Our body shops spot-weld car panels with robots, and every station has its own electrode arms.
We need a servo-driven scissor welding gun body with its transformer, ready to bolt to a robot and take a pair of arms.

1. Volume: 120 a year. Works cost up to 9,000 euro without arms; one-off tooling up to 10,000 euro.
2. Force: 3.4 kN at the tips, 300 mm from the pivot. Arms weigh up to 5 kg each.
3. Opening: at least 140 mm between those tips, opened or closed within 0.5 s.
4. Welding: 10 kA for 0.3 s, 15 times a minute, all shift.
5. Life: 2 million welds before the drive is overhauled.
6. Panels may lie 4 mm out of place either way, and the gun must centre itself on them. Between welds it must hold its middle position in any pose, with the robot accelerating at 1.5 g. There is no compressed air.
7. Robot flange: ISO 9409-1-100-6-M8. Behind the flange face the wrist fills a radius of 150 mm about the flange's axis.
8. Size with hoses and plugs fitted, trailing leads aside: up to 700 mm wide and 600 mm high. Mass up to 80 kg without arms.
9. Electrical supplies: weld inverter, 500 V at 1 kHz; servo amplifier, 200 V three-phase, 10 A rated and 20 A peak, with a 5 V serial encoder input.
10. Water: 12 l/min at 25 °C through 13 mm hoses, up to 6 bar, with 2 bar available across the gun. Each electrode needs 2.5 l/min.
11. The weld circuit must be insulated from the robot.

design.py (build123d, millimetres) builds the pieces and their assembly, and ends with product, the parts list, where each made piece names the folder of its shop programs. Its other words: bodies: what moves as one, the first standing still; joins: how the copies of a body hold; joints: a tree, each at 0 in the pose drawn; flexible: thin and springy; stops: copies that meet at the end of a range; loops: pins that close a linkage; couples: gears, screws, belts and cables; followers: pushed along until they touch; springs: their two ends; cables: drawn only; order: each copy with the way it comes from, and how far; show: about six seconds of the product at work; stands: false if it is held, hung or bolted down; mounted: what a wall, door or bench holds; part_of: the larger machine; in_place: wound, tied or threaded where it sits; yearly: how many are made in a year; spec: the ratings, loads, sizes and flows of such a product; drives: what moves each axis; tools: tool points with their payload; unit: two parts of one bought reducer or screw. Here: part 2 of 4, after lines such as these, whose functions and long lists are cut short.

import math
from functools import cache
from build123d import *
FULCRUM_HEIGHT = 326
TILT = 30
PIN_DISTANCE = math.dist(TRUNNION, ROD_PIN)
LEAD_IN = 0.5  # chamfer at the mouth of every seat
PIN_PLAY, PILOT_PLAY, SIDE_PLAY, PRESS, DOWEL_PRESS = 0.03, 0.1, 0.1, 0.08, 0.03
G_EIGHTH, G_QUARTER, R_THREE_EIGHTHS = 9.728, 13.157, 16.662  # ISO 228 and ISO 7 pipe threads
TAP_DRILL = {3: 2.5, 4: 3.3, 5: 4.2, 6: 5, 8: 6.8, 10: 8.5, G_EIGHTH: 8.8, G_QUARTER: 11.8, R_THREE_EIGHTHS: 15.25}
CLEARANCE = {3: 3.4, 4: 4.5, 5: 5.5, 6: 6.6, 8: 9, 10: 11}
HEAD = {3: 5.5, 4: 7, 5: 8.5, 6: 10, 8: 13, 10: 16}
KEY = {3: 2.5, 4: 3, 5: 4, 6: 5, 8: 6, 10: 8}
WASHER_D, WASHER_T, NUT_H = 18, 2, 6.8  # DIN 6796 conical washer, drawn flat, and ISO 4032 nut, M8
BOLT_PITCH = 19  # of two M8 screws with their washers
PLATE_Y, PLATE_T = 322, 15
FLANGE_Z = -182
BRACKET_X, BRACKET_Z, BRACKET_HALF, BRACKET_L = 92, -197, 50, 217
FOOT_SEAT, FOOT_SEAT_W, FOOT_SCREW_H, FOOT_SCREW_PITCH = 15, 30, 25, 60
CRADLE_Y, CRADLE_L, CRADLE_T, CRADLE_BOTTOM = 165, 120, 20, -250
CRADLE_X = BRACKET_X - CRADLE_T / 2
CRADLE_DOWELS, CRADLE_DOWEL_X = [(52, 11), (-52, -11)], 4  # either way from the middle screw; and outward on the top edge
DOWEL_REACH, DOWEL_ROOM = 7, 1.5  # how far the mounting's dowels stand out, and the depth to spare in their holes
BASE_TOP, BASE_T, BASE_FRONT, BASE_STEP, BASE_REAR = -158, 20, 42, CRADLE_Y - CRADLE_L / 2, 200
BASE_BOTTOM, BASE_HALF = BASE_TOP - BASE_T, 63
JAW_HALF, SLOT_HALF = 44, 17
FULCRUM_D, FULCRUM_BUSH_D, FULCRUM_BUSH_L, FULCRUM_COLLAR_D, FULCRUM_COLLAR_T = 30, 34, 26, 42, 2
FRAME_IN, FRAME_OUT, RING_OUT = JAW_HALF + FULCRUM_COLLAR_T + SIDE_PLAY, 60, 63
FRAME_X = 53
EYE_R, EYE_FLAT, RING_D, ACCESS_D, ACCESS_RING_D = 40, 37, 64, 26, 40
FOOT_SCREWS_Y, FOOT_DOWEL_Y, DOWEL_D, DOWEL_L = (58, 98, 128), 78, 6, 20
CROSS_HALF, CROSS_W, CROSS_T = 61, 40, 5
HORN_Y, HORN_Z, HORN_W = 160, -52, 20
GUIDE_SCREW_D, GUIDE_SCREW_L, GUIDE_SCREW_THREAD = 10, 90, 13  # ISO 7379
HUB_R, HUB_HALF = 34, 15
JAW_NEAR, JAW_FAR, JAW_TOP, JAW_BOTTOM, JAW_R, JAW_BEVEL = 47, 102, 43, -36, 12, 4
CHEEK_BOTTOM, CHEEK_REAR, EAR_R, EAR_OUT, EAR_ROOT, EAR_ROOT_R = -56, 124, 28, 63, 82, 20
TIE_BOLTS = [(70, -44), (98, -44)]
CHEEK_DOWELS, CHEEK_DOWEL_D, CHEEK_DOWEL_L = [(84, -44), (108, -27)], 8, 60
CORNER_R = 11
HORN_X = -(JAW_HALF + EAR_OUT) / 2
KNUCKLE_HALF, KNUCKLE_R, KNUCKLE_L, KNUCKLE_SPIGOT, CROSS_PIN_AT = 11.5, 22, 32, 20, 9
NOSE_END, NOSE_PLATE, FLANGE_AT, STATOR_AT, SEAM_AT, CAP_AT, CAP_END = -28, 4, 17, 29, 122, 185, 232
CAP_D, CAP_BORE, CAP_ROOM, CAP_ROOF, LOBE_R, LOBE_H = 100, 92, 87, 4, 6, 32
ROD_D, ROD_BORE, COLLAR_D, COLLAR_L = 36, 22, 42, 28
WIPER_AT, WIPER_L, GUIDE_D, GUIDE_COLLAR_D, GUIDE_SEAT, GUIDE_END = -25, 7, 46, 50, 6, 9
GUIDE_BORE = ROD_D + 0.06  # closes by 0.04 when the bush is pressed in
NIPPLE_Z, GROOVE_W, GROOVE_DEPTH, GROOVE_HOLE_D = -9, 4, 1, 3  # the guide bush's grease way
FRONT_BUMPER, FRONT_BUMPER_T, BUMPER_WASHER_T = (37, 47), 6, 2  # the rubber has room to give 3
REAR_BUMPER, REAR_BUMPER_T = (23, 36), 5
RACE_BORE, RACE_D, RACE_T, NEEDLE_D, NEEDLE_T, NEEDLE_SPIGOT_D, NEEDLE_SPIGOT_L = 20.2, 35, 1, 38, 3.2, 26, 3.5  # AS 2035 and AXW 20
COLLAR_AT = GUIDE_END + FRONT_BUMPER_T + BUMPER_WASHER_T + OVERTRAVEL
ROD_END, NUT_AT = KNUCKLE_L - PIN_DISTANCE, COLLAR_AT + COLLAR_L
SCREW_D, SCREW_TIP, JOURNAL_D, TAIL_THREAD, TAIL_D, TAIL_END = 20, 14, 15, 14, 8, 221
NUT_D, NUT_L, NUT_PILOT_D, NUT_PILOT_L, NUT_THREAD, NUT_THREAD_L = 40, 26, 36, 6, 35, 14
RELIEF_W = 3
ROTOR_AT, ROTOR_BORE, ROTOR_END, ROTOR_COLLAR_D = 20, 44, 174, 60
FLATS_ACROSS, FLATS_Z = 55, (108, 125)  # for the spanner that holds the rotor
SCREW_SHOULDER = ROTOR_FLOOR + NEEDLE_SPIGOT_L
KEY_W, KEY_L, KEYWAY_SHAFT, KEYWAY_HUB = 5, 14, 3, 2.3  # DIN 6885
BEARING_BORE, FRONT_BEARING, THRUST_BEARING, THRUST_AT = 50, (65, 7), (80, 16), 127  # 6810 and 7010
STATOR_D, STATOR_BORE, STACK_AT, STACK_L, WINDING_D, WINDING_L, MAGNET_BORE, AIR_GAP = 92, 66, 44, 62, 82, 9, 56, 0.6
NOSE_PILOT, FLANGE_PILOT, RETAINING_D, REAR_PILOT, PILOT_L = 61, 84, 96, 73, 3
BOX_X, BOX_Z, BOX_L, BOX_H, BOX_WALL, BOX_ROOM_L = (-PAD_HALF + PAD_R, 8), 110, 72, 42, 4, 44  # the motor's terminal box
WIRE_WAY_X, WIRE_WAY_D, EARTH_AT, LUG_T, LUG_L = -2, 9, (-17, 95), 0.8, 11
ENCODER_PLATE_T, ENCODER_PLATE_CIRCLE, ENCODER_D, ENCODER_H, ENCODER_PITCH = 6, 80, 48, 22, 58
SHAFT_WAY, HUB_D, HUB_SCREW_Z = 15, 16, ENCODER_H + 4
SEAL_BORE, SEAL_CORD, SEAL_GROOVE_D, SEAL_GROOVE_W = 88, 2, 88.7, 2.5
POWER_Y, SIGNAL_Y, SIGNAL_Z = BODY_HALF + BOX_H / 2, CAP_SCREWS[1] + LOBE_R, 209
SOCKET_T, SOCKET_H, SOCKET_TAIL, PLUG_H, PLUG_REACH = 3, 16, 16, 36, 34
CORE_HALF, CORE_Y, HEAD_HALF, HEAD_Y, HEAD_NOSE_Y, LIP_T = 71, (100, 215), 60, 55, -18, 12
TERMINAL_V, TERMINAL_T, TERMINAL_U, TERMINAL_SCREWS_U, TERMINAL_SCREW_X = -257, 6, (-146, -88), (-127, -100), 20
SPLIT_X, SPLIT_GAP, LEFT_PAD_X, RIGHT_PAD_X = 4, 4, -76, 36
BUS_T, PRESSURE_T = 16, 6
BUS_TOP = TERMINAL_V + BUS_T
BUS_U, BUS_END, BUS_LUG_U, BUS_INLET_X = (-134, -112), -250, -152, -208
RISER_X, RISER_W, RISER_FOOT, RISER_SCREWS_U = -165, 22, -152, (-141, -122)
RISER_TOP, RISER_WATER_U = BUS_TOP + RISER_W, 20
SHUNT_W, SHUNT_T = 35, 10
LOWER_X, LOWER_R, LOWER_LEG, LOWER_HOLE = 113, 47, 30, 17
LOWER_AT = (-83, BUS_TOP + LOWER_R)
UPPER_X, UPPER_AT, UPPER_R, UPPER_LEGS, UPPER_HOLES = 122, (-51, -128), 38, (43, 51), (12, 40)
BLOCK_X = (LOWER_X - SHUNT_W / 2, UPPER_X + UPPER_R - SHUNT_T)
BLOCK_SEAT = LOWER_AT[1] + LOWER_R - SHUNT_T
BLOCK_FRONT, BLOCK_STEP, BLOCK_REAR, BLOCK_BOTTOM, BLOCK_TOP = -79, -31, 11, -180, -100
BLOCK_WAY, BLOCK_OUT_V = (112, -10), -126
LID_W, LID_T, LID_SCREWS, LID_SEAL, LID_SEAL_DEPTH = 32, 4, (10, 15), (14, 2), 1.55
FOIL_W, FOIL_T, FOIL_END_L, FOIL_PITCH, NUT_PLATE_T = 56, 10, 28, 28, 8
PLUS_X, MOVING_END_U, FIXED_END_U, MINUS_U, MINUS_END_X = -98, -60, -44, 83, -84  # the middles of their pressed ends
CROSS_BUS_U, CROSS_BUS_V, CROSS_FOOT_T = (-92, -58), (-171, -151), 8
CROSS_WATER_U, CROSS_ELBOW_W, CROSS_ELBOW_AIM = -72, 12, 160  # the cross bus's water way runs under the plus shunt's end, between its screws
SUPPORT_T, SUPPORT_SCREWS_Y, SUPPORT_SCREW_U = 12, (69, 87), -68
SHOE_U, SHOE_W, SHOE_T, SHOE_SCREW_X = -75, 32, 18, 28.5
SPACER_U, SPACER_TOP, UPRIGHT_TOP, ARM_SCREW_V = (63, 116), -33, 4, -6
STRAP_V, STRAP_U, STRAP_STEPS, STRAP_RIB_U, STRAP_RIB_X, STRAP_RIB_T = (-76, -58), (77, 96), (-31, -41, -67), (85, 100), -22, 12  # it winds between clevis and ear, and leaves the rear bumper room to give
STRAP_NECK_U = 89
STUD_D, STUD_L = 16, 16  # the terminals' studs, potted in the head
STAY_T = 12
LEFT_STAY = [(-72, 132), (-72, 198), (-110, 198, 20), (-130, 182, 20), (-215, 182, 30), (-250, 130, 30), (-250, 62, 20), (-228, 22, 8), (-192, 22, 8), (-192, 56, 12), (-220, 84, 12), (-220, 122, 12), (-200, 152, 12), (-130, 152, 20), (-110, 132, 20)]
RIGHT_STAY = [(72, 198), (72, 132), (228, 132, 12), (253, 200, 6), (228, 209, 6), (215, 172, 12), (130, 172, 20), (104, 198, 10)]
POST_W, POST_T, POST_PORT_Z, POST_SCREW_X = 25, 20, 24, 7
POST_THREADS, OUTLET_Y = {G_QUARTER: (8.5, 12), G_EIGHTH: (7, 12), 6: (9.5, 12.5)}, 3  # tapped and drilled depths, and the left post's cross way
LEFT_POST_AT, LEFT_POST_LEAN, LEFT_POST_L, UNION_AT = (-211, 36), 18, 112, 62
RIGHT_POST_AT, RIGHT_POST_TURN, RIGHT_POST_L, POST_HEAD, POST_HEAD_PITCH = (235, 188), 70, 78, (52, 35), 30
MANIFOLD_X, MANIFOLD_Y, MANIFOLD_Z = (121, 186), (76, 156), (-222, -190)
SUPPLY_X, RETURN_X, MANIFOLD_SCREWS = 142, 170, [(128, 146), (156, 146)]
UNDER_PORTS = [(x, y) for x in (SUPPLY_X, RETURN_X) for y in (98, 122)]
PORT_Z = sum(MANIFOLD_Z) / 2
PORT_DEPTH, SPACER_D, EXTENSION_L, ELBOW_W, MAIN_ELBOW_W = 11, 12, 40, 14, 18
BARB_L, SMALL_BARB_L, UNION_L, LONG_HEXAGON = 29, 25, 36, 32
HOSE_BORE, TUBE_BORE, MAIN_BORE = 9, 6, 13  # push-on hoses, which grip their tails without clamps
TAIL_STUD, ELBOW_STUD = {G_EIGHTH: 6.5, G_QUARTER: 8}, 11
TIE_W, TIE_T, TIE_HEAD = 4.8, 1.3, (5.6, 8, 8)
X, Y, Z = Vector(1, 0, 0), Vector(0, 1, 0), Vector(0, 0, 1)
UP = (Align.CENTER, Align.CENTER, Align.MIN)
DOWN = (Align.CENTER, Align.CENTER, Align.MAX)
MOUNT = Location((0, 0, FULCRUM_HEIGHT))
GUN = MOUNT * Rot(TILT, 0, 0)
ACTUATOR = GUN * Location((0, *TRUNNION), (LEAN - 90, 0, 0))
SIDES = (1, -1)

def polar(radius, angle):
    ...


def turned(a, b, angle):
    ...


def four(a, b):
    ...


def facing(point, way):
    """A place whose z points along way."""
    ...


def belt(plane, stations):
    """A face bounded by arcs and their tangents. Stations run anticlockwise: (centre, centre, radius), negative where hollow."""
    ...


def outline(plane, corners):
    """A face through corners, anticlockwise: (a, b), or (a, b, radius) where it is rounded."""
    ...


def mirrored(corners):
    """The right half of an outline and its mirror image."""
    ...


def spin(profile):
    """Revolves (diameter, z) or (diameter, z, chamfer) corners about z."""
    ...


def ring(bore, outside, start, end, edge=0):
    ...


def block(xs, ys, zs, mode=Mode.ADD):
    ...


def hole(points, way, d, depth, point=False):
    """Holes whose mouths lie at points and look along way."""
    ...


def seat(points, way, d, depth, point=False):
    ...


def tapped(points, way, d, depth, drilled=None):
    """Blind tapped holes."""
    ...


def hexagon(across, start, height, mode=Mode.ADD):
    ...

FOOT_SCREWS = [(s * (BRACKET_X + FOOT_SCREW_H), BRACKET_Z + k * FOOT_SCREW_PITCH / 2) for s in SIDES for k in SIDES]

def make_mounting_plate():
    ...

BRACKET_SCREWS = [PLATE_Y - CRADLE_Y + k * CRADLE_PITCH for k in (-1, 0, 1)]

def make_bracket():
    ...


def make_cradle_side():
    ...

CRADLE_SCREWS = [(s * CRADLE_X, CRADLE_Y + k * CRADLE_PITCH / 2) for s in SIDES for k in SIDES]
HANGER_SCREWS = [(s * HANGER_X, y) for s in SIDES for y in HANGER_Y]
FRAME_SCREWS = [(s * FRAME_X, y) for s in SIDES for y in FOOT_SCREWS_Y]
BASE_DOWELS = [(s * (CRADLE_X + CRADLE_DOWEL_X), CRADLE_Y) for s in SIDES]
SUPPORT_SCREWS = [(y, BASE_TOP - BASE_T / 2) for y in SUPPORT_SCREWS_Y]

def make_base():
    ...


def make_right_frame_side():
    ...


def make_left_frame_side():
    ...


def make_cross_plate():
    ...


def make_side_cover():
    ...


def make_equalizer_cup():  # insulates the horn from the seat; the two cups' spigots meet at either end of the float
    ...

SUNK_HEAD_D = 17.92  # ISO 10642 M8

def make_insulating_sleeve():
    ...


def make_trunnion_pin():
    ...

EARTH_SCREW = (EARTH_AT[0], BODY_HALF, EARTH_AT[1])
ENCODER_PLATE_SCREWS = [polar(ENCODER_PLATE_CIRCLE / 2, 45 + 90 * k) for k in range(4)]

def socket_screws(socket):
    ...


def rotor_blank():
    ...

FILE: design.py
def make_rotor():
    with BuildPart() as rotor:
        add(rotor_blank())
        block((0, JOURNAL_D / 2 + KEYWAY_HUB), (-KEY_W / 2, KEY_W / 2), (SCREW_SHOULDER, ROTOR_END), Mode.SUBTRACT)
        for s in SIDES:
            block((-ROTOR_COLLAR_D, ROTOR_COLLAR_D), (s * FLATS_ACROSS / 2, s * ROTOR_COLLAR_D), FLATS_Z, Mode.SUBTRACT)
    return rotor.part


NUT_SET_SCREW_Z = NUT_AT - NUT_PILOT_L / 2 - 0.5
ROD_RELIEF_AT = NUT_AT - NUT_PILOT_L - 1 - NUT_THREAD_L


def make_push_rod():
    relief, pilot, d = ROD_RELIEF_AT, ROD_RELIEF_AT + NUT_THREAD_L, ROD_D - PIN_PLAY
    with BuildPart() as rod:
        spin([(ROD_BORE, ROD_END, LEAD_IN), (d, ROD_END, 1), (d, COLLAR_AT), (COLLAR_D, COLLAR_AT), (COLLAR_D, NUT_AT, LEAD_IN), (NUT_PILOT_D, NUT_AT, LEAD_IN), (NUT_PILOT_D, pilot), (NUT_THREAD, pilot),
              (NUT_THREAD, relief), (NUT_THREAD + 0.5, relief), (NUT_THREAD + 0.5, relief - RELIEF_W), (ROD_BORE, relief - RELIEF_W)])
        hole([(ROD_D / 2, 0, ROD_END + CROSS_PIN_AT)], X, DOWEL_D - DOWEL_PRESS, ROD_D)
        hole([(COLLAR_D / 2, 0, NUT_SET_SCREW_Z)], X, 3, COLLAR_D / 4)
    return rod.part


GROOVE_Z = (NIPPLE_Z - GROOVE_W / 2, NIPPLE_Z + GROOVE_W / 2)


def make_guide_bush():  # pressed in with its hole under the nipple; its plain outside shuts the grease way off from the trunnions' bores
    start, (near, far), floor = WIPER_AT + WIPER_L + 0.5, GROOVE_Z, ROD_D + 2 * GROOVE_DEPTH
    with BuildPart() as bush:
        spin([(GUIDE_BORE, start, LEAD_IN), (GUIDE_D + PRESS, start, LEAD_IN), (GUIDE_D + PRESS, GUIDE_SEAT), (GUIDE_COLLAR_D, GUIDE_SEAT),
              (GUIDE_COLLAR_D, GUIDE_END), (GUIDE_BORE, GUIDE_END, LEAD_IN), (GUIDE_BORE, far), (floor, far), (floor, near), (GUIDE_BORE, near)])
        hole([(0, GUIDE_D / 2, NIPPLE_Z)], Y, GROOVE_HOLE_D, GUIDE_D / 2)
    return bush.part


def make_retaining_ring():  # faced to suit the width of the bearing pair
    with BuildPart() as retainer:
        ring(REAR_PILOT, RETAINING_D - PILOT_PLAY, SEAM_AT - PILOT_L, THRUST_AT, LEAD_IN)
    return retainer.part


ENCODER_AT = CAP_AT + ENCODER_PLATE_T
SEAL_AT = CAP_AT + ENCODER_PLATE_T / 2


def make_encoder_plate():
    rim, groove = CAP_BORE - PILOT_PLAY, (SEAL_AT - SEAL_GROOVE_W / 2, SEAL_AT + SEAL_GROOVE_W / 2)
    with BuildPart() as plate:
        spin([(SHAFT_WAY, CAP_AT - PILOT_L), (REAR_PILOT - PILOT_PLAY, CAP_AT - PILOT_L, LEAD_IN), (REAR_PILOT - PILOT_PLAY, CAP_AT), (rim, CAP_AT), (rim, groove[0]), (SEAL_GROOVE_D, groove[0]),
              (SEAL_GROOVE_D, groove[1]), (rim, groove[1]), (rim, ENCODER_AT, LEAD_IN), (SHAFT_WAY, ENCODER_AT)])
        hole([(*p, ENCODER_AT) for p in ENCODER_PLATE_SCREWS], Z, CLEARANCE[3], ENCODER_PLATE_T)
        hole([(s * ENCODER_PITCH / 2, 0, ENCODER_AT) for s in SIDES], Z, 3, ENCODER_PLATE_T + PILOT_L)
    return plate.part


def make_front_bumper():
    with BuildPart() as bumper:
        ring(*FRONT_BUMPER, 0, FRONT_BUMPER_T)
    return bumper.part


def make_rear_bumper():
    with BuildPart() as bumper:
        ring(*REAR_BUMPER, 0, REAR_BUMPER_T)
    return bumper.part


# ================================================================ conductors
LEFT_EDGE, RIGHT_EDGE = SPLIT_X - SPLIT_GAP / 2, SPLIT_X + SPLIT_GAP / 2
LEFT_SCREWS, RIGHT_SCREWS = ([(s * TERMINAL_SCREW_X, u) for u in TERMINAL_SCREWS_U] for s in (-1, 1))
LOWER_SCREWS = [(LOWER_X + s * BOLT_PITCH / 2, LOWER_AT[0] + LOWER_HOLE) for s in SIDES]
CROSS_BUS_SCREWS, UPPER_SCREWS = ([(UPPER_AT[0] + s * BOLT_PITCH / 2, UPPER_AT[1] - down) for s in SIDES] for down in UPPER_HOLES)
FOIL_HOLES = (FOIL_PITCH / 2, -FOIL_PITCH / 2)
BUS_MIDDLE = sum(BUS_U) / 2


def make_left_bus():
    front, rear = TERMINAL_U
    with BuildPart() as bus:
        corners = [(BUS_END, BUS_U[0], 2), (RISER_X - 26, BUS_U[0], CORNER_R), (RISER_X - 12, BUS_LUG_U, 5), (RISER_X + 14, BUS_LUG_U, 5), (RISER_X + 50, BUS_U[0], CORNER_R), (LEFT_PAD_X, BUS_U[0], 5.5), (LEFT_PAD_X, front, 3),
                   (LEFT_EDGE, front, 2), (LEFT_EDGE, rear, 2), (LEFT_PAD_X + 18, rear, 3), (LEFT_PAD_X + 18, BUS_U[1], 5.5), (BUS_END, BUS_U[1], 2)]
        extrude(outline(Plane.XY, corners), BUS_T)
        hole([(*p, BUS_T) for p in LEFT_SCREWS + [(RISER_X, u) for u in RISER_SCREWS_U]], Z, CLEARANCE[8], BUS_T)
        tapped([(BUS_END, BUS_MIDDLE, BUS_T / 2)], -X, G_EIGHTH, 9, BUS_INLET_X - BUS_END + 4)
        tapped([(BUS_INLET_X, BUS_U[0], BUS_T / 2)], -Y, G_EIGHTH, 8, 9)
    return bus.part


def make_right_bus():
    (front, rear), near, far = TERMINAL_U, LOWER_X - SHUNT_W / 2, LOWER_X + SHUNT_W / 2
    with BuildPart() as bus:
        corners = [(RIGHT_EDGE, front, 2), (RIGHT_PAD_X + 10, front, 5), (far, rear - 20, 10), (far, LOWER_AT[0] + LOWER_LEG, 2), (near, LOWER_AT[0] + LOWER_LEG, 2), (near, rear, CORNER_R), (RIGHT_EDGE, rear, 2)]
        extrude(outline(Plane.XY, corners), BUS_T)
        hole([(*p, BUS_T) for p in RIGHT_SCREWS + LOWER_SCREWS], Z, CLEARANCE[8], BUS_T)
    return bus.part


LEFT_PRESSURE = [(LEFT_PAD_X, TERMINAL_U[0], 2), (LEFT_EDGE, TERMINAL_U[0], 2), (LEFT_EDGE, TERMINAL_U[1], 2), (LEFT_PAD_X + 18, TERMINAL_U[1], 2), (LEFT_PAD_X + 18, BUS_U[1], 3), (LEFT_PAD_X, BUS_U[1], 2)]
RIGHT_PRESSURE = [(RIGHT_EDGE, TERMINAL_U[0], 2), (RIGHT_PAD_X, TERMINAL_U[0], 2), (RIGHT_PAD_X, TERMINAL_U[1], 2), (RIGHT_EDGE, TERMINAL_U[1], 2)]


def flat_plate(corners, thickness, screws, d):
    with BuildPart() as plate:
        extrude(outline(Plane.XY, corners), thickness)
        hole([(*p, thickness) for p in screws], Z, d, thickness)
    return plate.part


def make_left_pressure_plate():
    return flat_plate(LEFT_PRESSURE, PRESSURE_T, LEFT_SCREWS, CLEARANCE[8])


def make_right_pressure_plate():
    return flat_plate(RIGHT_PRESSURE, PRESSURE_T, RIGHT_SCREWS, CLEARANCE[8])


RISER_END, RISER_HEAD_V = MINUS_U + FOIL_W / 2, RISER_TOP + FOIL_END_L / 2


def make_riser():
    head = RISER_TOP + FOIL_END_L
    with BuildPart() as riser:
        corners = [(RISER_FOOT, BUS_TOP), (RISER_END, BUS_TOP), (RISER_END, head, 2), (RISER_END - FOIL_W, head, 2), (RISER_END - FOIL_W, RISER_TOP, CORNER_R), (RISER_FOOT, RISER_TOP)]
        extrude(outline(Plane.YZ, corners), RISER_W / 2, both=True)
        hole([(0, u, RISER_TOP) for u in RISER_SCREWS_U], Z, 8, RISER_W)
        hole([(RISER_W / 2, MINUS_U + side, RISER_HEAD_V) for side in FOIL_HOLES], X, CLEARANCE[8], RISER_W)
        tapped([(0, RISER_END, BUS_TOP + RISER_W / 2)], Y, G_EIGHTH, 9, RISER_END - RISER_WATER_U + 5)  # water way
        tapped([(0, RISER_WATER_U, RISER_TOP)], Z, G_EIGHTH, 8, RISER_W / 2)
    return riser.part


def shunt_loop(radius, legs):
    """A U of flat bar about z, with its crown toward +y and legs at -x and +x."""
    inner = radius - SHUNT_T
    return belt(Plane.XY, [(radius, -legs[1], 0), (0, 0, radius), (-radius, -legs[0], 0), (-inner, -legs[0], 0), (0, 0, -inner), (inner, -legs[1], 0)])


def make_lower_shunt():
    with BuildPart() as shunt:
        extrude(shunt_loop(LOWER_R, (LOWER_LEG, LOWER_LEG)), SHUNT_W / 2, both=True)
        hole([(LOWER_R, -LOWER_HOLE, s * BOLT_PITCH / 2) for s in SIDES], X, CLEARANCE[8], SHUNT_T)
        hole([(-LOWER_R, -LOWER_HOLE, s * BOLT_PITCH / 2) for s in SIDES], -X, CLEARANCE[8], SHUNT_T)
    return shunt.part


def make_upper_shunt():
    with BuildPart() as shunt:
        extrude(shunt_loop(UPPER_R, UPPER_LEGS), SHUNT_W / 2, both=True)
        hole([(UPPER_R, -UPPER_HOLES[1], s * BOLT_PITCH / 2) for s in SIDES], X, CLEARANCE[8], SHUNT_T)
        hole([(-UPPER_R, -UPPER_HOLES[0], s * BOLT_PITCH / 2) for s in SIDES], -X, 8, SHUNT_T)
    return shunt.part


def make_shunt_block():
    x, u = BLOCK_WAY
    with BuildPart() as body:
        corners = [(BLOCK_FRONT, BLOCK_BOTTOM, 2), (BLOCK_REAR, BLOCK_BOTTOM, 5), (BLOCK_REAR, BLOCK_TOP, 2), (BLOCK_STEP, BLOCK_TOP, 2), (BLOCK_STEP, BLOCK_SEAT, CORNER_R), (BLOCK_FRONT, BLOCK_SEAT, 2)]
        extrude(outline(Plane.YZ.offset(BLOCK_X[0]), corners), BLOCK_X[1] - BLOCK_X[0])
        hole([(*p, BLOCK_SEAT) for p in LOWER_SCREWS], Z, 8, BLOCK_SEAT - BLOCK_BOTTOM)
        tapped([(BLOCK_X[1], *p) for p in UPPER_SCREWS], X, 8, 15, 18)
        hole([(x, u, BLOCK_TOP)], Z, LID_SEAL[0] + 2 * LID_SEAL[1], LID_SEAL_DEPTH)
        hole([(x, u, BLOCK_TOP)], Z, TAP_DRILL[G_QUARTER], BLOCK_TOP - BLOCK_BOTTOM)
        tapped([(x + dx, u + du, BLOCK_TOP) for dx, du in four(*LID_SCREWS)], Z, 5, 10)
        hole([(x, u, BLOCK_BOTTOM)], -Z, G_QUARTER, PORT_DEPTH)
        tapped([(x, BLOCK_REAR, BLOCK_OUT_V)], Y, G_QUARTER, PORT_DEPTH - 1, BLOCK_REAR - u - 2.5)
    return body.part


def make_block_lid():  # closes the block's water way
    with BuildPart() as lid:
        Box(LID_W, BLOCK_REAR - BLOCK_STEP, LID_T, align=UP)
        hole([(*p, LID_T) for p in four(*LID_SCREWS)], Z, CLEARANCE[5], LID_T)
    return lid.part


PLUS_LEFT, PLUS_RIGHT = PLUS_X - FOIL_W / 2, PLUS_X + FOIL_W / 2
CROSS_BUS_END, SUPPORT_X = UPPER_X - UPPER_R, -BASE_HALF - SUPPORT_T / 2
CROSS_INLET, CROSS_OUTLET = (PLUS_X, CROSS_WATER_U, CROSS_BUS_V[0]), (PLUS_X, FIXED_END_U + FOIL_END_L / 2, sum(CROSS_BUS_V) / 2)


def plus_pad(bar, middle):
    """The left end of a bar that lies between two values of u, cranked back to carry an end of the plus shunt."""
    front, rear = middle - FOIL_END_L / 2, middle + FOIL_END_L / 2
    return [(PLUS_RIGHT, bar[1], 5.5), (PLUS_RIGHT, rear, 2), (PLUS_LEFT, rear, 2), (PLUS_LEFT, front, 5), (PLUS_LEFT + front - bar[0], bar[0], 10)]


def make_cross_bus():  # leads the plus pole across the front of the base
    (front, rear), (bottom, top), (foot_front, foot_rear) = CROSS_BUS_U, CROSS_BUS_V, (UPPER_AT[0] - s * (SHUNT_W / 2 + 1) for s in SIDES)
    foot = CROSS_BUS_END - CROSS_FOOT_T
    with BuildPart() as bus:
        corners = [(CROSS_BUS_END, front), (CROSS_BUS_END, foot_rear), (foot, foot_rear), (foot, rear, 5.5), *plus_pad(CROSS_BUS_U, FIXED_END_U)]
        extrude(outline(Plane.XY.offset(bottom), corners), top - bottom)
        block((foot, CROSS_BUS_END), (foot_front, foot_rear), (top, UPPER_AT[1]))
        hole([(CROSS_BUS_END, *p) for p in CROSS_BUS_SCREWS], X, CLEARANCE[8], CROSS_FOOT_T)
        hole([(PLUS_X + side, FIXED_END_U, top) for side in FOIL_HOLES], Z, CLEARANCE[8], top - bottom)
        hole([(SUPPORT_X, SUPPORT_SCREW_U, top)], Z, CLEARANCE[5], top - bottom)
        tapped([CROSS_OUTLET], Y, G_EIGHTH, 9, CROSS_OUTLET[1] - CROSS_WATER_U + 5)  # water way
        tapped([CROSS_INLET], -Z, G_EIGHTH, 8, (top - bottom) / 2)
    return bus.part


def make_bus_support():  # insulates the cross bus from the base
    top, screws = CROSS_BUS_V[0], [turned(*p, -TILT) for p in SUPPORT_SCREWS]
    with BuildPart() as support:
        corners = [(SUPPORT_SCREW_U - 9, top, 2), (SUPPORT_SCREW_U - 9, top - 22, 3), (screws[1][0] + 8, screws[1][1] - 8, 5), (screws[1][0] + 8, top - 12, 5), (screws[0][0] + 8, top, 5)]
        extrude(outline(Plane.YZ, corners), SUPPORT_T / 2, both=True)
        hole([(SUPPORT_T / 2, *p) for p in screws], X, CLEARANCE[5], SUPPORT_T)
        tapped([(0, SUPPORT_SCREW_U, top)], Z, 5, 16.5)
    return support.part


# Each arm is drawn on to its terminal by two M8 screws of its own, with conical washers, before its bolts are tightened and its dowel holes reamed.
ARM_SCREWS_X = (BOLT_PITCH / 2, -BOLT_PITCH / 2)


def make_moving_terminal():  # lies under the moving arm's heel
    front, rear = SHOE_U - SHOE_W / 2, SHOE_U + SHOE_W / 2
    with BuildPart() as terminal:
        corners = [(SHOE_SCREW_X + WASHER_D / 2, front, 2), (SHOE_SCREW_X + WASHER_D / 2, rear, 2), *plus_pad((front, rear), MOVING_END_U)]
        extrude(outline(Plane.XY, corners), -SHOE_T)
        hole([(x, SHOE_U) for x in (SHOE_SCREW_X, *ARM_SCREWS_X, -SHOE_SCREW_X)], Z, CLEARANCE[8], SHOE_T)
        hole([(PLUS_X + side, MOVING_END_U) for side in FOIL_HOLES], Z, CLEARANCE[8], SHOE_T)
    return terminal.part


def make_fixed_terminal():  # spaces the cheeks; its upright lies behind the fixed arm
    (near, far), (bottom, top), (front, rear), (past_clevis, at_ear, past_ear) = SPACER_U, STRAP_V, STRAP_U, STRAP_STEPS
    tip, pad = MINUS_END_X - FOIL_END_L / 2, (MINUS_U - FOIL_W / 2, MINUS_U + FOIL_W / 2)
    with BuildPart() as terminal:
        corners = [(near, CHEEK_BOTTOM), (front, CHEEK_BOTTOM), (front, top), (rear, top), (rear, CHEEK_BOTTOM), (far, CHEEK_BOTTOM), (far, UPRIGHT_TOP), (JAW_FAR, UPRIGHT_TOP), (JAW_FAR, SPACER_TOP), (near, SPACER_TOP)]
        extrude(outline(Plane.YZ, corners), SLOT_HALF, both=True)
        strap = [(SLOT_HALF, front), (SLOT_HALF, rear), (at_ear, rear, 2), (at_ear, STRAP_NECK_U, 5.5), (past_ear, STRAP_NECK_U, 5.5), (past_ear, pad[1], 2), (tip, pad[1], 2), (tip, pad[0], 2), (past_clevis - 2, pad[0], 8), (past_clevis - 2, front, 5.5)]
        extrude(outline(Plane.XY.offset(bottom), strap), top - bottom)
        rib = [(past_ear, STRAP_RIB_U[0]), (STRAP_RIB_X, STRAP_RIB_U[0], 2), (STRAP_RIB_X, rear), (at_ear, rear, 10), (at_ear - 8, STRAP_RIB_U[1], 5), (past_ear, STRAP_RIB_U[1])]
        extrude(outline(Plane.XY.offset(bottom), rib), -STRAP_RIB_T)
        hole([(SLOT_HALF, *p) for p in TIE_BOLTS], X, CLEARANCE[8], 2 * SLOT_HALF)
        seat([(SLOT_HALF, *p) for p in CHEEK_DOWELS], X, CHEEK_DOWEL_D, 2 * SLOT_HALF)
        hole([(x, far, ARM_SCREW_V) for x in ARM_SCREWS_X], Y, CLEARANCE[8], far - JAW_FAR)
        hole([(MINUS_END_X, MINUS_U + side, top) for side in FOIL_HOLES], Z, CLEARANCE[8], top - bottom)
    return terminal.part


def make_nut_plate():  # spreads the screws' force over a shunt's end
    return flat_plate([(*p, 2) for p in four(FOIL_END_L / 2, FOIL_W / 2)], NUT_PLATE_T, [(0, side) for side in FOIL_HOLES], 8)


# ================================================================ water
LEFT_POST_SCREWS = [(LEFT_POST_AT[0] + s * POST_SCREW_X, LEFT_POST_AT[1]) for s in SIDES]
RIGHT_POST_SCREWS = [tuple(Vector(RIGHT_POST_AT) + polar(s * POST_SCREW_X, RIGHT_POST_TURN))[:2] for s in SIDES]


def make_left_stay():
    with BuildPart() as stay:
        add(flat_plate(LEFT_STAY, STAY_T, CRADLE_SCREWS[2:], CLEARANCE[8]))
        hole([(*p, STAY_T) for p in LEFT_POST_SCREWS], Z, CLEARANCE[6], STAY_T)
    return stay.part


def make_right_stay():
    with BuildPart() as stay:
        add(flat_plate(RIGHT_STAY, STAY_T, CRADLE_SCREWS[:2], CLEARANCE[8]))
        hole([(*p, STAY_T) for p in MANIFOLD_SCREWS], Z, 6, STAY_T)
        hole([(*p, STAY_T) for p in RIGHT_POST_SCREWS], Z, CLEARANCE[6], STAY_T)
    return stay.part


LEFT_POST_FOOT = Vector(0, *turned(0, -1, LEFT_POST_LEAN))


def make_left_post():  # shares the arms' water between two G1/8 outlets, which their hoses screw into
    with BuildPart() as post:
        block((-POST_W / 2, POST_W / 2), (-POST_T / 2, POST_T / 2), (-POST_T, LEFT_POST_L))
        split(bisect_by=Plane.XY.rotated((LEFT_POST_LEAN, 0, 0)))
        hole([(POST_W / 2, 0, UNION_AT)], X, G_QUARTER, POST_W)
        tapped([(0, -POST_T / 2, POST_PORT_Z)], -Y, G_QUARTER, *POST_THREADS[G_QUARTER])
        hole([(POST_W / 2, OUTLET_Y, POST_PORT_Z)], X, G_EIGHTH, POST_W)
        tapped([(s * POST_SCREW_X, 0, 0) for s in SIDES], LEFT_POST_FOOT, 6, *POST_THREADS[6])
    return post.part


POST_HEAD_Z, POST_TOP = RIGHT_POST_L + POST_HEAD[1] / 2, RIGHT_POST_L + POST_HEAD[1]
POST_PLUGS = [((0, 0, POST_TOP), Z), ((POST_HEAD[0] / 2, 0, POST_HEAD_Z), X)]


def make_right_post():  # gathers the arms' water from the two G1/8 inlets in its head
    head = POST_HEAD[0] / 2
    with BuildPart() as post:
        extrude(outline(Plane.XZ, mirrored([(POST_W / 2, 0), (POST_W / 2, RIGHT_POST_L, 5.5), (head, RIGHT_POST_L, 2), (head, POST_TOP, 2)])), POST_T / 2, both=True)
        for (mouth, way), depth in zip(POST_PLUGS, (POST_TOP - POST_PORT_Z + 6, head + POST_HEAD_PITCH / 2 + 5)):
            tapped([mouth], way, G_EIGHTH, 7.5, depth)
        tapped([(s * POST_HEAD_PITCH / 2, -POST_T / 2, POST_HEAD_Z) for s in SIDES], -Y, G_EIGHTH, *POST_THREADS[G_EIGHTH])
        tapped([(-POST_W / 2, 0, POST_PORT_Z)], -X, G_QUARTER, *POST_THREADS[G_QUARTER])
        tapped([(s * POST_SCREW_X, 0, 0) for s in SIDES], -Z, 6, *POST_THREADS[6])
    return post.part

def make_manifold():
    (front, rear), (bottom, top) = MANIFOLD_Y, MANIFOLD_Z
    with BuildPart() as manifold:
        block(MANIFOLD_X, MANIFOLD_Y, MANIFOLD_Z)
        mains = (SUPPLY_X, RETURN_X)
        tapped([(x, rear, PORT_Z) for x in mains], Y, R_THREE_EIGHTHS, PORT_DEPTH + 3, rear - UNDER_PORTS[0][1] + 7)
        tapped([(x, front, PORT_Z) for x in mains], -Y, G_QUARTER, PORT_DEPTH, PORT_DEPTH + 6)
        tapped([(*p, bottom) for p in UNDER_PORTS], -Z, G_QUARTER, PORT_DEPTH - 3, PORT_Z - bottom - 1)
        hole([(*p, top) for p in MANIFOLD_SCREWS], Z, CLEARANCE[6], top - bottom)
    return manifold.part


SPACER_L = MANIFOLD_Z[0] - CRADLE_BOTTOM


def make_manifold_spacer():
    with BuildPart() as spacer:
        spin([(CLEARANCE[6], 0), (SPACER_D, 0, LEAD_IN), (SPACER_D, SPACER_L, LEAD_IN), (CLEARANCE[6], SPACER_L)])
    return spacer.part


# ================================================================ bought parts
@cache
def make_cap_screw(d, length):
    with BuildPart() as screw:
        spin([(0, -length), (d, -length, min(0.12 * d, 0.6)), (d, 0), (HEAD[d], 0), (HEAD[d], d, 0.08 * d), (0, d)])
        hexagon(KEY[d], 0.45 * d, d, Mode.SUBTRACT)
    return screw.part


@cache
def make_button_screw(length):  # M6
    with BuildPart() as screw:
        spin([(0, -length), (6, -length, 0.6), (6, 0), (10.5, 0), (10.5, 0.5), (9.5, 1.3), (7.5, 2.4), (4.8, 3.3), (0, 3.3)])
        hexagon(4, 1.2, 3, Mode.SUBTRACT)
    return screw.part


def make_countersunk_screw(length):  # M8
    with BuildPart() as screw:
        spin([(0, -length), (8, -length, 0.8), (8, (8 - SUNK_HEAD_D) / 2), (SUNK_HEAD_D, 0), (0, 0)])
        hexagon(5, -3.5, 4, Mode.SUBTRACT)
    return screw.part


def make_set_screw(d, length):
    with BuildPart() as screw:
        spin([(0, -length), (d, -length, 0.1 * d), (d, 0), (0, 0)])
        hexagon(d / 2, -0.4 * length, length, Mode.SUBTRACT)
    return screw.part


def make_dowel(length, d=DOWEL_D):
    with BuildPart() as dowel:
        spin([(0, 0), (d, 0, 0.6), (d, length, 0.6), (0, length)])
    return dowel.part


def make_washer(bore, outside, thickness):
    with BuildPart() as washer:
        ring(bore, outside, 0, thickness)
    return washer.part


def make_nut():  # M8
    with BuildPart() as nut:
        hexagon(13, 0, NUT_H)
        hole([(0, 0, NUT_H)], Z, 8, NUT_H)
    return nut.part


def make_shoulder_screw():
    head = GUIDE_SCREW_L + 7
    with BuildPart() as screw:
        spin([(0, -GUIDE_SCREW_THREAD), (8, -GUIDE_SCREW_THREAD, 0.8), (8, 0), (GUIDE_SCREW_D, 0, 0.3), (GUIDE_SCREW_D, GUIDE_SCREW_L), (16, GUIDE_SCREW_L), (16, head, 0.6), (0, head)])
        hexagon(5, head - 4.2, 5, Mode.SUBTRACT)
    return screw.part


def make_tail_nut():
    with BuildPart() as nut:
        hexagon(21, 0, 7)
        hole([(0, 0, 7)], Z, TAIL_THREAD, 7)
    return nut.part


LOCK_NUT_D, LOCK_NUT_L = 68, 14  # KMK 10


def make_lock_nut():
    with BuildPart() as nut:
        spin([(BEARING_BORE, 0), (61, 0), (LOCK_NUT_D, 2.6), (LOCK_NUT_D, LOCK_NUT_L), (BEARING_BORE, LOCK_NUT_L)])
        with PolarLocations(LOCK_NUT_D / 2, 4):
            Box(5, 6, LOCK_NUT_L, align=UP, mode=Mode.SUBTRACT)
    return nut.part


def make_flanged_bush(bore, outside, length, collar_d, collar_t):
    with BuildPart() as bush:
        spin([(bore, collar_t - length), (outside, collar_t - length, LEAD_IN), (outside, 0), (collar_d, 0), (collar_d, collar_t), (bore, collar_t, LEAD_IN)])
    return bush.part


def make_hub_bush():
    with BuildPart() as bush:
        ring(FULCRUM_D, FULCRUM_BUSH_D, -HUB_HALF, HUB_HALF, LEAD_IN)
    return bush.part


def make_needle_bearing():  # its face is the crown of its needles, which the race on the rear bumper runs on
    with BuildPart() as bearing:
        spin([(RACE_BORE, -NEEDLE_T), (NEEDLE_D, -NEEDLE_T, 0.3), (NEEDLE_D, 0), (NEEDLE_SPIGOT_D - PILOT_PLAY, 0), (NEEDLE_SPIGOT_D - PILOT_PLAY, NEEDLE_SPIGOT_L - 0.2, 0.3),
              (NEEDLE_SPIGOT_D - 2.5, NEEDLE_SPIGOT_L - 0.2), (NEEDLE_SPIGOT_D - 2.5, -1), (RACE_BORE, -1)])
    return bearing.part


def ball_track(outside):
    """Pitch diameter and ball size of a bearing."""
    return (BEARING_BORE + outside) / 2, 0.27 * (outside - BEARING_BORE)


def make_outer_ring(outside, width):
    pitch, ball = ball_track(outside)
    with BuildPart() as race:
        ring(pitch + 0.6 * ball, outside, 0, width, 0.3)
        with Locations((0, 0, width / 2)):
            Torus(pitch / 2, ball / 2 + 0.02, mode=Mode.SUBTRACT)
    return race.part


def make_inner_ring(outside, width):  # with its balls
    pitch, ball = ball_track(outside)
    with BuildPart() as race:
        ring(BEARING_BORE, pitch - 0.6 * ball, 0, width, 0.3)
        with Locations((0, 0, width / 2)):
            with PolarLocations(pitch / 2, 18):
                Sphere(ball / 2)
    return race.part


def make_stator_stack():
    with BuildPart() as stack:
        ring(STATOR_BORE, STATOR_D - PILOT_PLAY, 0, STACK_L)
        with PolarLocations((STATOR_BORE + WINDING_D) / 4 + 0.5, 12):
            Box(6, 10, STACK_L, align=UP, mode=Mode.SUBTRACT)
    return stack.part


def make_stator_winding():
    with BuildPart() as winding:
        ring(STATOR_BORE + 2, WINDING_D, -WINDING_L, 0, 2)
        with PolarLocations((STATOR_BORE + WINDING_D) / 4 + 0.5, 12):
            Box(6, 10, STACK_L, align=UP)
        ring(STATOR_BORE + 2, WINDING_D + 6, STACK_L, STACK_L + WINDING_L, 1)
    return winding.part


def make_magnet_ring():
    with BuildPart() as magnets:
        ring(MAGNET_BORE, STATOR_BORE - 2 * AIR_GAP, 0, STACK_L)
        with PolarLocations(STATOR_BORE / 2 - AIR_GAP, 8):
            Box(5, 2, STACK_L, align=UP, mode=Mode.SUBTRACT)
    return magnets.part


KEY_AT = (SCREW_SHOULDER + ROTOR_END - 1.5) / 2
KEY_PLANE = Plane(origin=(JOURNAL_D / 2 - KEYWAY_SHAFT, 0, KEY_AT), x_dir=Z, z_dir=X)


def make_ball_screw():
    with BuildPart() as screw:
        spin([(0, SCREW_TIP), (SCREW_D, SCREW_TIP, 1), (SCREW_D, SCREW_SHOULDER), (JOURNAL_D - 0.02, SCREW_SHOULDER), (JOURNAL_D - 0.02, ROTOR_END - 1.5), (TAIL_THREAD, ROTOR_END - 1),
              (TAIL_THREAD, ROTOR_END + 9, 0.8), (TAIL_D, ROTOR_END + 9), (TAIL_D, TAIL_END, LEAD_IN), (0, TAIL_END)])
        with BuildSketch(KEY_PLANE):
            SlotOverall(KEY_L, KEY_W)
        extrude(amount=KEY_W, mode=Mode.SUBTRACT)
    return screw.part


def make_ball_nut():
    tip, pilot = -NUT_PILOT_L - 1 - NUT_THREAD_L, NUT_PILOT_D - PIN_PLAY
    with BuildPart() as nut:
        spin([(SCREW_D, tip), (NUT_THREAD, tip, 1), (NUT_THREAD, -NUT_PILOT_L), (pilot, -NUT_PILOT_L), (pilot, 0), (NUT_D, 0), (NUT_D, NUT_L, LEAD_IN), (SCREW_D, NUT_L)])
    return nut.part


def make_key():
    with BuildPart() as key:
        with BuildSketch():
            SlotOverall(KEY_L, KEY_W)
        extrude(amount=KEY_W)
    return key.part


def make_wiper():
    with BuildPart() as wiper:
        spin([(ROD_D, 0), (GUIDE_D, 0), (GUIDE_D, WIPER_L), (GUIDE_D - 3, WIPER_L), (ROD_D + 5, 3), (ROD_D + 3, WIPER_L), (ROD_D, WIPER_L)])
    return wiper.part


def make_o_ring(bore, cord):
    with BuildPart() as seal:
        Torus((bore + cord) / 2, cord / 2)
    return seal.part


def make_grease_nipple():
    with BuildPart() as nipple:
        hexagon(7, 0, 3)
        spin([(2, -5.5), (6, -5.5, 0.6), (6, 0), (5, 3), (4.5, 6), (6.5, 8), (6.5, 9), (4.5, 10.5), (2, 10.5)])
    return nipple.part


def make_breather():
    with BuildPart() as breather:
        hexagon(8, 0, 4)
        spin([(3, -5.5), (6, -5.5, 0.6), (6, 0), (7, 4), (5, 8), (0, 8), (0, 4), (3, 4)])
    return breather.part


def make_earth_lug():
    with BuildPart() as lug:
        Cylinder(4, LUG_T, align=UP)
        block((0, LUG_L), (-2, 2), (0, LUG_T))
        block((LUG_L - 5, LUG_L), (-2, 2), (0, 4))
        hole([(0, 0, LUG_T)], Z, 4.3, LUG_T)
    return lug.part


ENCODER_PLUG_X, ENCODER_PLUG = 16, (8, 10, 7)


def make_encoder_body():
    with BuildPart() as body:
        with BuildSketch():
            SlotOverall(ENCODER_PITCH + 10, 10)
        extrude(amount=3)
        Cylinder(ENCODER_D / 2, ENCODER_H, align=UP)
        with Locations((ENCODER_PLUG_X, 4, ENCODER_H)):  # its socket, with the lead's plug in it
            Box(*ENCODER_PLUG, align=(Align.CENTER, Align.MIN, Align.MIN))
        hole([(0, 0, ENCODER_H)], Z, HUB_D + 0.1, ENCODER_H)
        hole([(s * ENCODER_PITCH / 2, 0, 3) for s in SIDES], Z, CLEARANCE[3], 3)
    return body.part


def make_encoder_hub():
    with BuildPart() as hub:
        ring(TAIL_D, HUB_D, 1, HUB_SCREW_Z + 3)
        hole([(HUB_D / 2, 0, HUB_SCREW_Z)], X, 3, HUB_D / 2)
    return hub.part


def make_socket(socket):
    with BuildPart() as body:
        with BuildSketch():
            RectangleRounded(socket["flange"], socket["flange"], 3)
        extrude(amount=SOCKET_T)
        Cylinder(socket["shell"] / 2, SOCKET_H, align=UP)
        Cylinder(socket["shell"] / 2, SOCKET_TAIL, align=DOWN)
        hole([(*p, SOCKET_T) for p in socket_screws(socket)], Z, CLEARANCE[3], SOCKET_T)
    return body.part


def make_angle_plug(socket):
    shell = socket["shell"]
    with BuildPart() as plug:
        spin([(shell, 7), (shell + 5, 7, 1), (shell + 5, 21, 1), (24, 21), (24, PLUG_H + 10, 4), (0, PLUG_H + 10), (0, SOCKET_H), (shell, SOCKET_H)])
        with Locations(facing((0, 0, PLUG_H - 2), -X)):
            Cylinder(9, PLUG_REACH, align=UP)
    return plug.part


def make_lead_plug(d, length):
    with BuildPart() as plug:
        spin([(0, 0), (0.6 * d, 0), (0.8 * d, 0.3 * length), (0.8 * d, 0.65 * length), (d, 0.65 * length), (d, length, 1), (0.7 * d, length), (0.7 * d, 0.8 * length), (0, 0.8 * length)])
    return plug.part


HEAD_OUTLET, CORE_INLET = (-HEAD_HALF, 64, -228), (CORE_HALF, 160, -298)
PRIMARY_SOCKET = (60, 36, 44)


def make_transformer_body():
    with BuildPart() as body:
        block((-CORE_HALF, CORE_HALF), CORE_Y, (-FULCRUM_HEIGHT, BASE_BOTTOM))
        fillet(body.edges().filter_by(Axis.Y), 8)
        block((-HEAD_HALF, HEAD_HALF), (BASE_FRONT, CORE_Y[0]), (BASE_BOTTOM - LIP_T, BASE_BOTTOM))
        with Locations((0, CORE_Y[1], -FULCRUM_HEIGHT + 50)):  # the primary's socket
            Box(*PRIMARY_SOCKET, align=(Align.CENTER, Align.MIN, Align.CENTER))
        hole([(k * 18, CORE_Y[1] + PRIMARY_SOCKET[1], -FULCRUM_HEIGHT + 50) for k in (-1, 0, 1)], Y, 12, 25)
        hole([(*p, BASE_BOTTOM) for p in HANGER_SCREWS], Z, 10, 20)
        hole([CORE_INLET], X, G_QUARTER, 14)
    return body.part


def make_rectifier_head():
    face = TERMINAL_V - TERMINAL_T
    slope = lambda y: (y, face / polar(1, TILT)[0] + y * math.tan(math.radians(TILT)))
    with BuildPart() as head:
        corners = [(HEAD_NOSE_Y, -FULCRUM_HEIGHT, 3), (CORE_Y[0], -FULCRUM_HEIGHT), (CORE_Y[0], BASE_BOTTOM - LIP_T), (HEAD_Y + 6, BASE_BOTTOM - LIP_T), slope(HEAD_Y + 6), (*slope(HEAD_NOSE_Y), 3)]
        extrude(outline(Plane.YZ, corners), HEAD_HALF, both=True)
        hole([HEAD_OUTLET], -X, G_QUARTER, 14)
        hole([(x, *turned(u, face, TILT)) for x, u in LEFT_SCREWS + RIGHT_SCREWS], (0, *turned(0, 1, TILT)), STUD_D, STUD_L)
    return head.part


def make_transformer_terminal():
    with BuildPart() as terminal:
        block((-13, 13), TERMINAL_U, (-TERMINAL_T, 0))
        with Locations(*[(0, u, -TERMINAL_T) for u in TERMINAL_SCREWS_U]):
            Cylinder(STUD_D / 2, STUD_L, align=DOWN)
        hole([(0, u, 0) for u in TERMINAL_SCREWS_U], Z, 8, TERMINAL_T + STUD_L - 2)
    return terminal.part


def make_shunt_end():  # the foils leave it along x
    return flat_plate(four(FOIL_END_L / 2, FOIL_W / 2), FOIL_T, [(0, side) for side in FOIL_HOLES], CLEARANCE[8])


def barbs(start, length, hose):
    """The corners of a hose tail, from its root to its tip."""
    step = length / 5
    return [(hose, start)] + [corner for k in range(1, 5) for corner in ((hose - 0.2, start + k * step), (hose + 1, start + k * step))] + [(hose - 0.2, start + length)]


def make_hose_tail(thread, across, hose, length, grip=6):
    with BuildPart() as tail:
        hexagon(across, 0, grip)
        spin([(0, -TAIL_STUD[thread]), (thread, -TAIL_STUD[thread], 0.8), (thread, 0), (hose, 0), *barbs(grip, length - grip, hose), (0, length)])
        hole([(0, 0, length)], Z, min(hose - 2, round(thread) - 4), 2 * length)
    return tail.part


def make_hose_elbow(thread, body, hose, length=ELBOW_STUD):
    bore = max(hose - 3, 4.5)
    with BuildPart() as tail:
        spin([(0, 0), *barbs(0, 20, hose), (0, 20)])
    with BuildPart() as elbow:
        Box(body, body, 1.1 * body, align=UP)
        chamfer(elbow.edges().filter_by(Axis.Z), 0.1 * body)
        spin([(0, -length), (thread, -length, 0.8), (thread, 0), (0, 0)])
        with Locations(facing((body / 2, 0, 0.6 * body), X)):
            add(tail.part)
        hole([(0, 0, -length)], -Z, bore, length + 0.6 * body + bore / 2 + 0.5)
        hole([(body / 2 + 20, 0, 0.6 * body)], X, bore - 0.5, body / 2 + 20)
    return elbow.part


def make_extension():
    with BuildPart() as extension:
        hexagon(22, 0, EXTENSION_L)
        spin([(0, -11), (R_THREE_EIGHTHS, -11, 0.8), (R_THREE_EIGHTHS, 0), (0, 0)])
        hole([(0, 0, EXTENSION_L)], Z, R_THREE_EIGHTHS, 14)
        hole([(0, 0, EXTENSION_L)], Z, 11, 2 * EXTENSION_L)
    return extension.part


def make_union():
    with BuildPart() as union:
        hexagon(17, 0, 16)
        spin([(0, -POST_W - 20), *[(d, -z) for d, z in reversed(barbs(POST_W, 20, TUBE_BORE))], (G_QUARTER, -POST_W, 0.8), (G_QUARTER, 0), (TUBE_BORE, 0), *barbs(16, UNION_L - 16, TUBE_BORE), (0, UNION_L)])
        hole([(0, 0, UNION_L)], Z, 4, 3 * UNION_L)
    return union.part


def make_screw_plug():
    with BuildPart() as plug:
        spin([(0, -6), (G_EIGHTH, -6, 0.8), (G_EIGHTH, 0), (0, 0)])
        hexagon(5, -4, 4, Mode.SUBTRACT)
    return plug.part


def make_cable_tie(d):
    """Drawn round two hoses that lie side by side along z."""
    with BuildPart() as tie:
        with BuildSketch():
            SlotCenterToCenter(d, d + 2 * TIE_T)
            SlotCenterToCenter(d, d, mode=Mode.SUBTRACT)
        extrude(amount=TIE_W / 2, both=True)
        with Locations((0, d / 2, 0)):
            Box(TIE_HEAD[1], TIE_HEAD[0], TIE_HEAD[2], align=(Align.CENTER, Align.MIN, Align.CENTER))
    return tie.part


# ================================================================ places
def at(frame, points, way, part):
    """Copies of part at points of a frame, each with its z along way."""
    return [frame * facing(p, way) * part for p in points]


def both(frame, x, points, part):
    """Copies of part at x and -x, facing outward."""
    return [frame * facing((s * x, *p), X * s) * part for s in SIDES for p in points]


def laid(frame, origin, x_dir, z_dir):
    return frame * Plane(origin=origin, x_dir=x_dir, z_dir=z_dir).location


def spot(frame, *point):
    return list((frame * Pos(*point)).position)


def heading(frame, way):
    return list((frame * Pos(way)).position - frame.position)


RIGHT_POST = MOUNT * Location((*RIGHT_POST_AT, CRADLE_BOTTOM), (0, 0, RIGHT_POST_TURN))
LEFT_POST = MOUNT * Location((*LEFT_POST_AT, CRADLE_BOTTOM), (-LEFT_POST_LEAN, 0, 0))
UNION = LEFT_POST * facing((-POST_W / 2, 0, UNION_AT), -X)
KNUCKLE = ACTUATOR * Pos(0, 0, -PIN_DISTANCE)
POWER, SIGNAL = laid(ACTUATOR, (BOX_X[0], POWER_Y, BOX_Z), -Y, -X), laid(ACTUATOR, (0, SIGNAL_Y, SIGNAL_Z), X, Y)
EARTH = laid(ACTUATOR, EARTH_SCREW, X, Y)
CARTRIDGE = MOUNT * facing((HORN_X, HORN_Y, HORN_Z), -Z)
LID = GUN * Pos(*BLOCK_WAY, BLOCK_TOP)
# The shunts' ends: on the moving terminal, the cross bus, the fixed terminal and the riser; and the copper that their screws pass first.
SHUNT_ENDS = [laid(GUN, (PLUS_X, MOVING_END_U, JAW_BOTTOM - SHOE_T), Y, -Z), laid(GUN, (PLUS_X, FIXED_END_U, CROSS_BUS_V[1]), Y, Z),
              laid(GUN, (MINUS_END_X, MINUS_U, STRAP_V[0]), -X, -Z), laid(GUN, (RISER_X - RISER_W / 2, MINUS_U, RISER_HEAD_V), Z, -X)]
SHUNT_GRIPS = [SHOE_T, CROSS_BUS_V[1] - CROSS_BUS_V[0], STRAP_V[1] - STRAP_V[0], RISER_W]
# Where a screw or nut of the weld circuit bears on copper, it has a conical washer, which keeps the joint tight as it heats and settles.
BOLTED = {"Shunt screw": [place * facing((0, side, -grip), -Z) for place, grip in zip(SHUNT_ENDS, SHUNT_GRIPS) for side in FOIL_HOLES],
          "Moving terminal screw": [GUN * facing((s * SHOE_SCREW_X, SHOE_U, JAW_BOTTOM - SHOE_T), -Z) for s in SIDES],
          "Riser screw": [GUN * facing((RISER_X, u, TERMINAL_V), -Z) for u in RISER_SCREWS_U],
          "Bus screw": [GUN * facing((*p, TERMINAL_V), -Z) for p in LOWER_SCREWS],
          "Bus nut": [GUN * facing((*p, BUS_TOP + SHUNT_T), Z) for p in LOWER_SCREWS],
          "Lower shunt screw": [GUN * facing((*p, BLOCK_SEAT + SHUNT_T), Z) for p in LOWER_SCREWS],
          "Upper shunt screw": [GUN * facing((UPPER_X + UPPER_R, *p), X) for p in UPPER_SCREWS],
          "Cross bus screw": [GUN * facing((CROSS_BUS_END - CROSS_FOOT_T, *p), -X) for p in CROSS_BUS_SCREWS]}
FRONT_PORTS = [MOUNT * facing((x, MANIFOLD_Y[0], PORT_Z), -Y) for x in (SUPPLY_X, RETURN_X)]
BOTTOM_PORTS = [MOUNT * facing((*p, MANIFOLD_Z[0]), -Z) for p in UNDER_PORTS]
TAILS = [*FRONT_PORTS, *BOTTOM_PORTS[1::2], MOUNT * facing(CORE_INLET, X), GUN * facing((*BLOCK_WAY, BLOCK_BOTTOM), -Z)]
MAIN_TAILS = [*BOTTOM_PORTS[::2], LEFT_POST * facing((0, -POST_T / 2, POST_PORT_Z), -Y), RIGHT_POST * facing((-POST_W / 2, 0, POST_PORT_Z), -X)]
BLOCK_TAIL = GUN * facing((BLOCK_WAY[0], BLOCK_REAR, BLOCK_OUT_V), Y)
BUS_TAILS = [GUN * facing((BUS_INLET_X, BUS_U[0], TERMINAL_V + BUS_T / 2), -Y), GUN * facing((BUS_END, BUS_MIDDLE, TERMINAL_V + BUS_T / 2), -X)]
CROSS_ELBOW, CROSS_TAIL = laid(GUN, CROSS_INLET, polar(1, CROSS_ELBOW_AIM), -Z), GUN * facing(CROSS_OUTLET, Y)
RISER_TAILS = [GUN * facing((RISER_X, RISER_WATER_U, RISER_TOP), Z), GUN * facing((RISER_X, RISER_END, BUS_TOP + RISER_W / 2), Y)]
TIES = [laid(MOUNT, (144, -2, -293), (2, 4, 8), (2, 9, -5)), laid(MOUNT, (167, -96, -307), (-3, 2, -9), (8, 3, -2))]
OUTLET_ELBOW = laid(MOUNT, HEAD_OUTLET, -Z, -X)
MAIN_ELBOWS = [laid(MOUNT, (SUPPLY_X, MANIFOLD_Y[1] + EXTENSION_L, PORT_Z), X, Y), laid(MOUNT, (RETURN_X, MANIFOLD_Y[1], PORT_Z), X, Y)]
MOTOR_PLUG, LEAD_PLUG = (22, 50), (14, 40)
LEAD_ENDS = [facing((x, y, d / 2), way) for x, y, d, way in ((235, 640, MOTOR_PLUG[0], (1, -0.4, 0)), (240, 612, LEAD_PLUG[0], (1, -0.4, 0)), (135, 432, LEAD_PLUG[0], (1, 0.5, 0)), (200, 402, LEAD_PLUG[0], (1, -0.1, 0)))]


def on_washers(name, part):
    return [place * Pos(0, 0, WASHER_T) * part for place in BOLTED[name]]


if __name__ == "__main__":
    bracket, cradle, cup, sleeve, dowel, nipple = make_bracket(), make_cradle_side(), make_equalizer_cup(), make_insulating_sleeve(), make_dowel(DOWEL_L), make_grease_nipple()
    shunt_end, nut_plate, washer, plug = make_shunt_end(), make_nut_plate(), make_washer(8.4, WASHER_D, WASHER_T), make_screw_plug()
    thrust_outer, thrust_inner, terminal = make_outer_ring(*THRUST_BEARING), make_inner_ring(*THRUST_BEARING), make_transformer_terminal()
    hose_tail, main_tail = make_hose_tail(G_QUARTER, 17, HOSE_BORE, BARB_L), make_hose_tail(G_QUARTER, 17, MAIN_BORE, BARB_L)
    small_hose_tail, tube_tail = make_hose_tail(G_EIGHTH, 14, HOSE_BORE, BARB_L), make_hose_tail(G_EIGHTH, 14, TUBE_BORE, SMALL_BARB_L)
    main_elbow, lead_plug, trunnion_pin = make_hose_elbow(R_THREE_EIGHTHS, MAIN_ELBOW_W, MAIN_BORE), make_lead_plug(*LEAD_PLUG), make_trunnion_pin()
    assembly = Compound(children=[
        laid(MOUNT, (0, PLATE_Y, FLANGE_Z), X, -Y) * make_mounting_plate(),  # Mounting plate-1
        *at(MOUNT, [(s * (BRACKET_X + FOOT_SCREW_H), PLATE_Y - DOWEL_REACH, BRACKET_Z) for s in SIDES], Y, dowel),  # Plate dowel
        *[laid(MOUNT, (s * BRACKET_X, PLATE_Y, BRACKET_Z), -Y, X * s) * bracket for s in SIDES],  # Bracket
        *at(MOUNT, [(x, PLATE_Y - FOOT_SEAT, z) for x, z in FOOT_SCREWS], -Y, make_cap_screw(10, 30)),  # Foot screw
        *[laid(MOUNT, (s * CRADLE_X, CRADLE_Y, BASE_BOTTOM), X * s, Z) * cradle for s in SIDES],  # Cradle side
        *[MOUNT * facing((s * (BRACKET_X + DOWEL_REACH), CRADLE_Y + s * y, BRACKET_Z + z), X * -s) * dowel for s in SIDES for y, z in CRADLE_DOWELS],  # Cradle dowel
        *[copy for s in SIDES for copy in at(MOUNT, [(s * (BRACKET_X - CRADLE_T + 10.5), PLATE_Y - x, BRACKET_Z) for x in BRACKET_SCREWS], X * -s, make_cap_screw(10, 20))],  # Bracket screw
        MOUNT * Pos(0, 0, BASE_TOP) * make_base(),  # Base-1
        *at(MOUNT, [(*p, BASE_BOTTOM - DOWEL_REACH) for p in BASE_DOWELS], Z, dowel),  # Base dowel
        *at(MOUNT, [(*p, BASE_TOP) for p in CRADLE_SCREWS], Z, make_cap_screw(10, 35)),  # Cradle screw
        GUN * make_right_frame_side(),  # Right frame side-1
        GUN * make_left_frame_side(),  # Left frame side-1
        *at(MOUNT, [(*p, BASE_BOTTOM + 8.5) for p in FRAME_SCREWS], -Z, make_cap_screw(8, 25)),  # Frame screw
        *at(MOUNT, [(s * FRAME_X, FOOT_DOWEL_Y, BASE_TOP - DOWEL_L / 2) for s in SIDES], Z, dowel),  # Frame dowel
        GUN * Pos(0, 0, EYE_FLAT) * make_cross_plate(),  # Cross plate-1
        *at(GUN, [(s * FRAME_X, 0, EYE_FLAT + CROSS_T) for s in SIDES], Z, make_button_screw(16)),  # Cross plate screw
        laid(GUN, (FRAME_OUT, 0, 0), Y, X) * make_side_cover(),  # Side cover-1
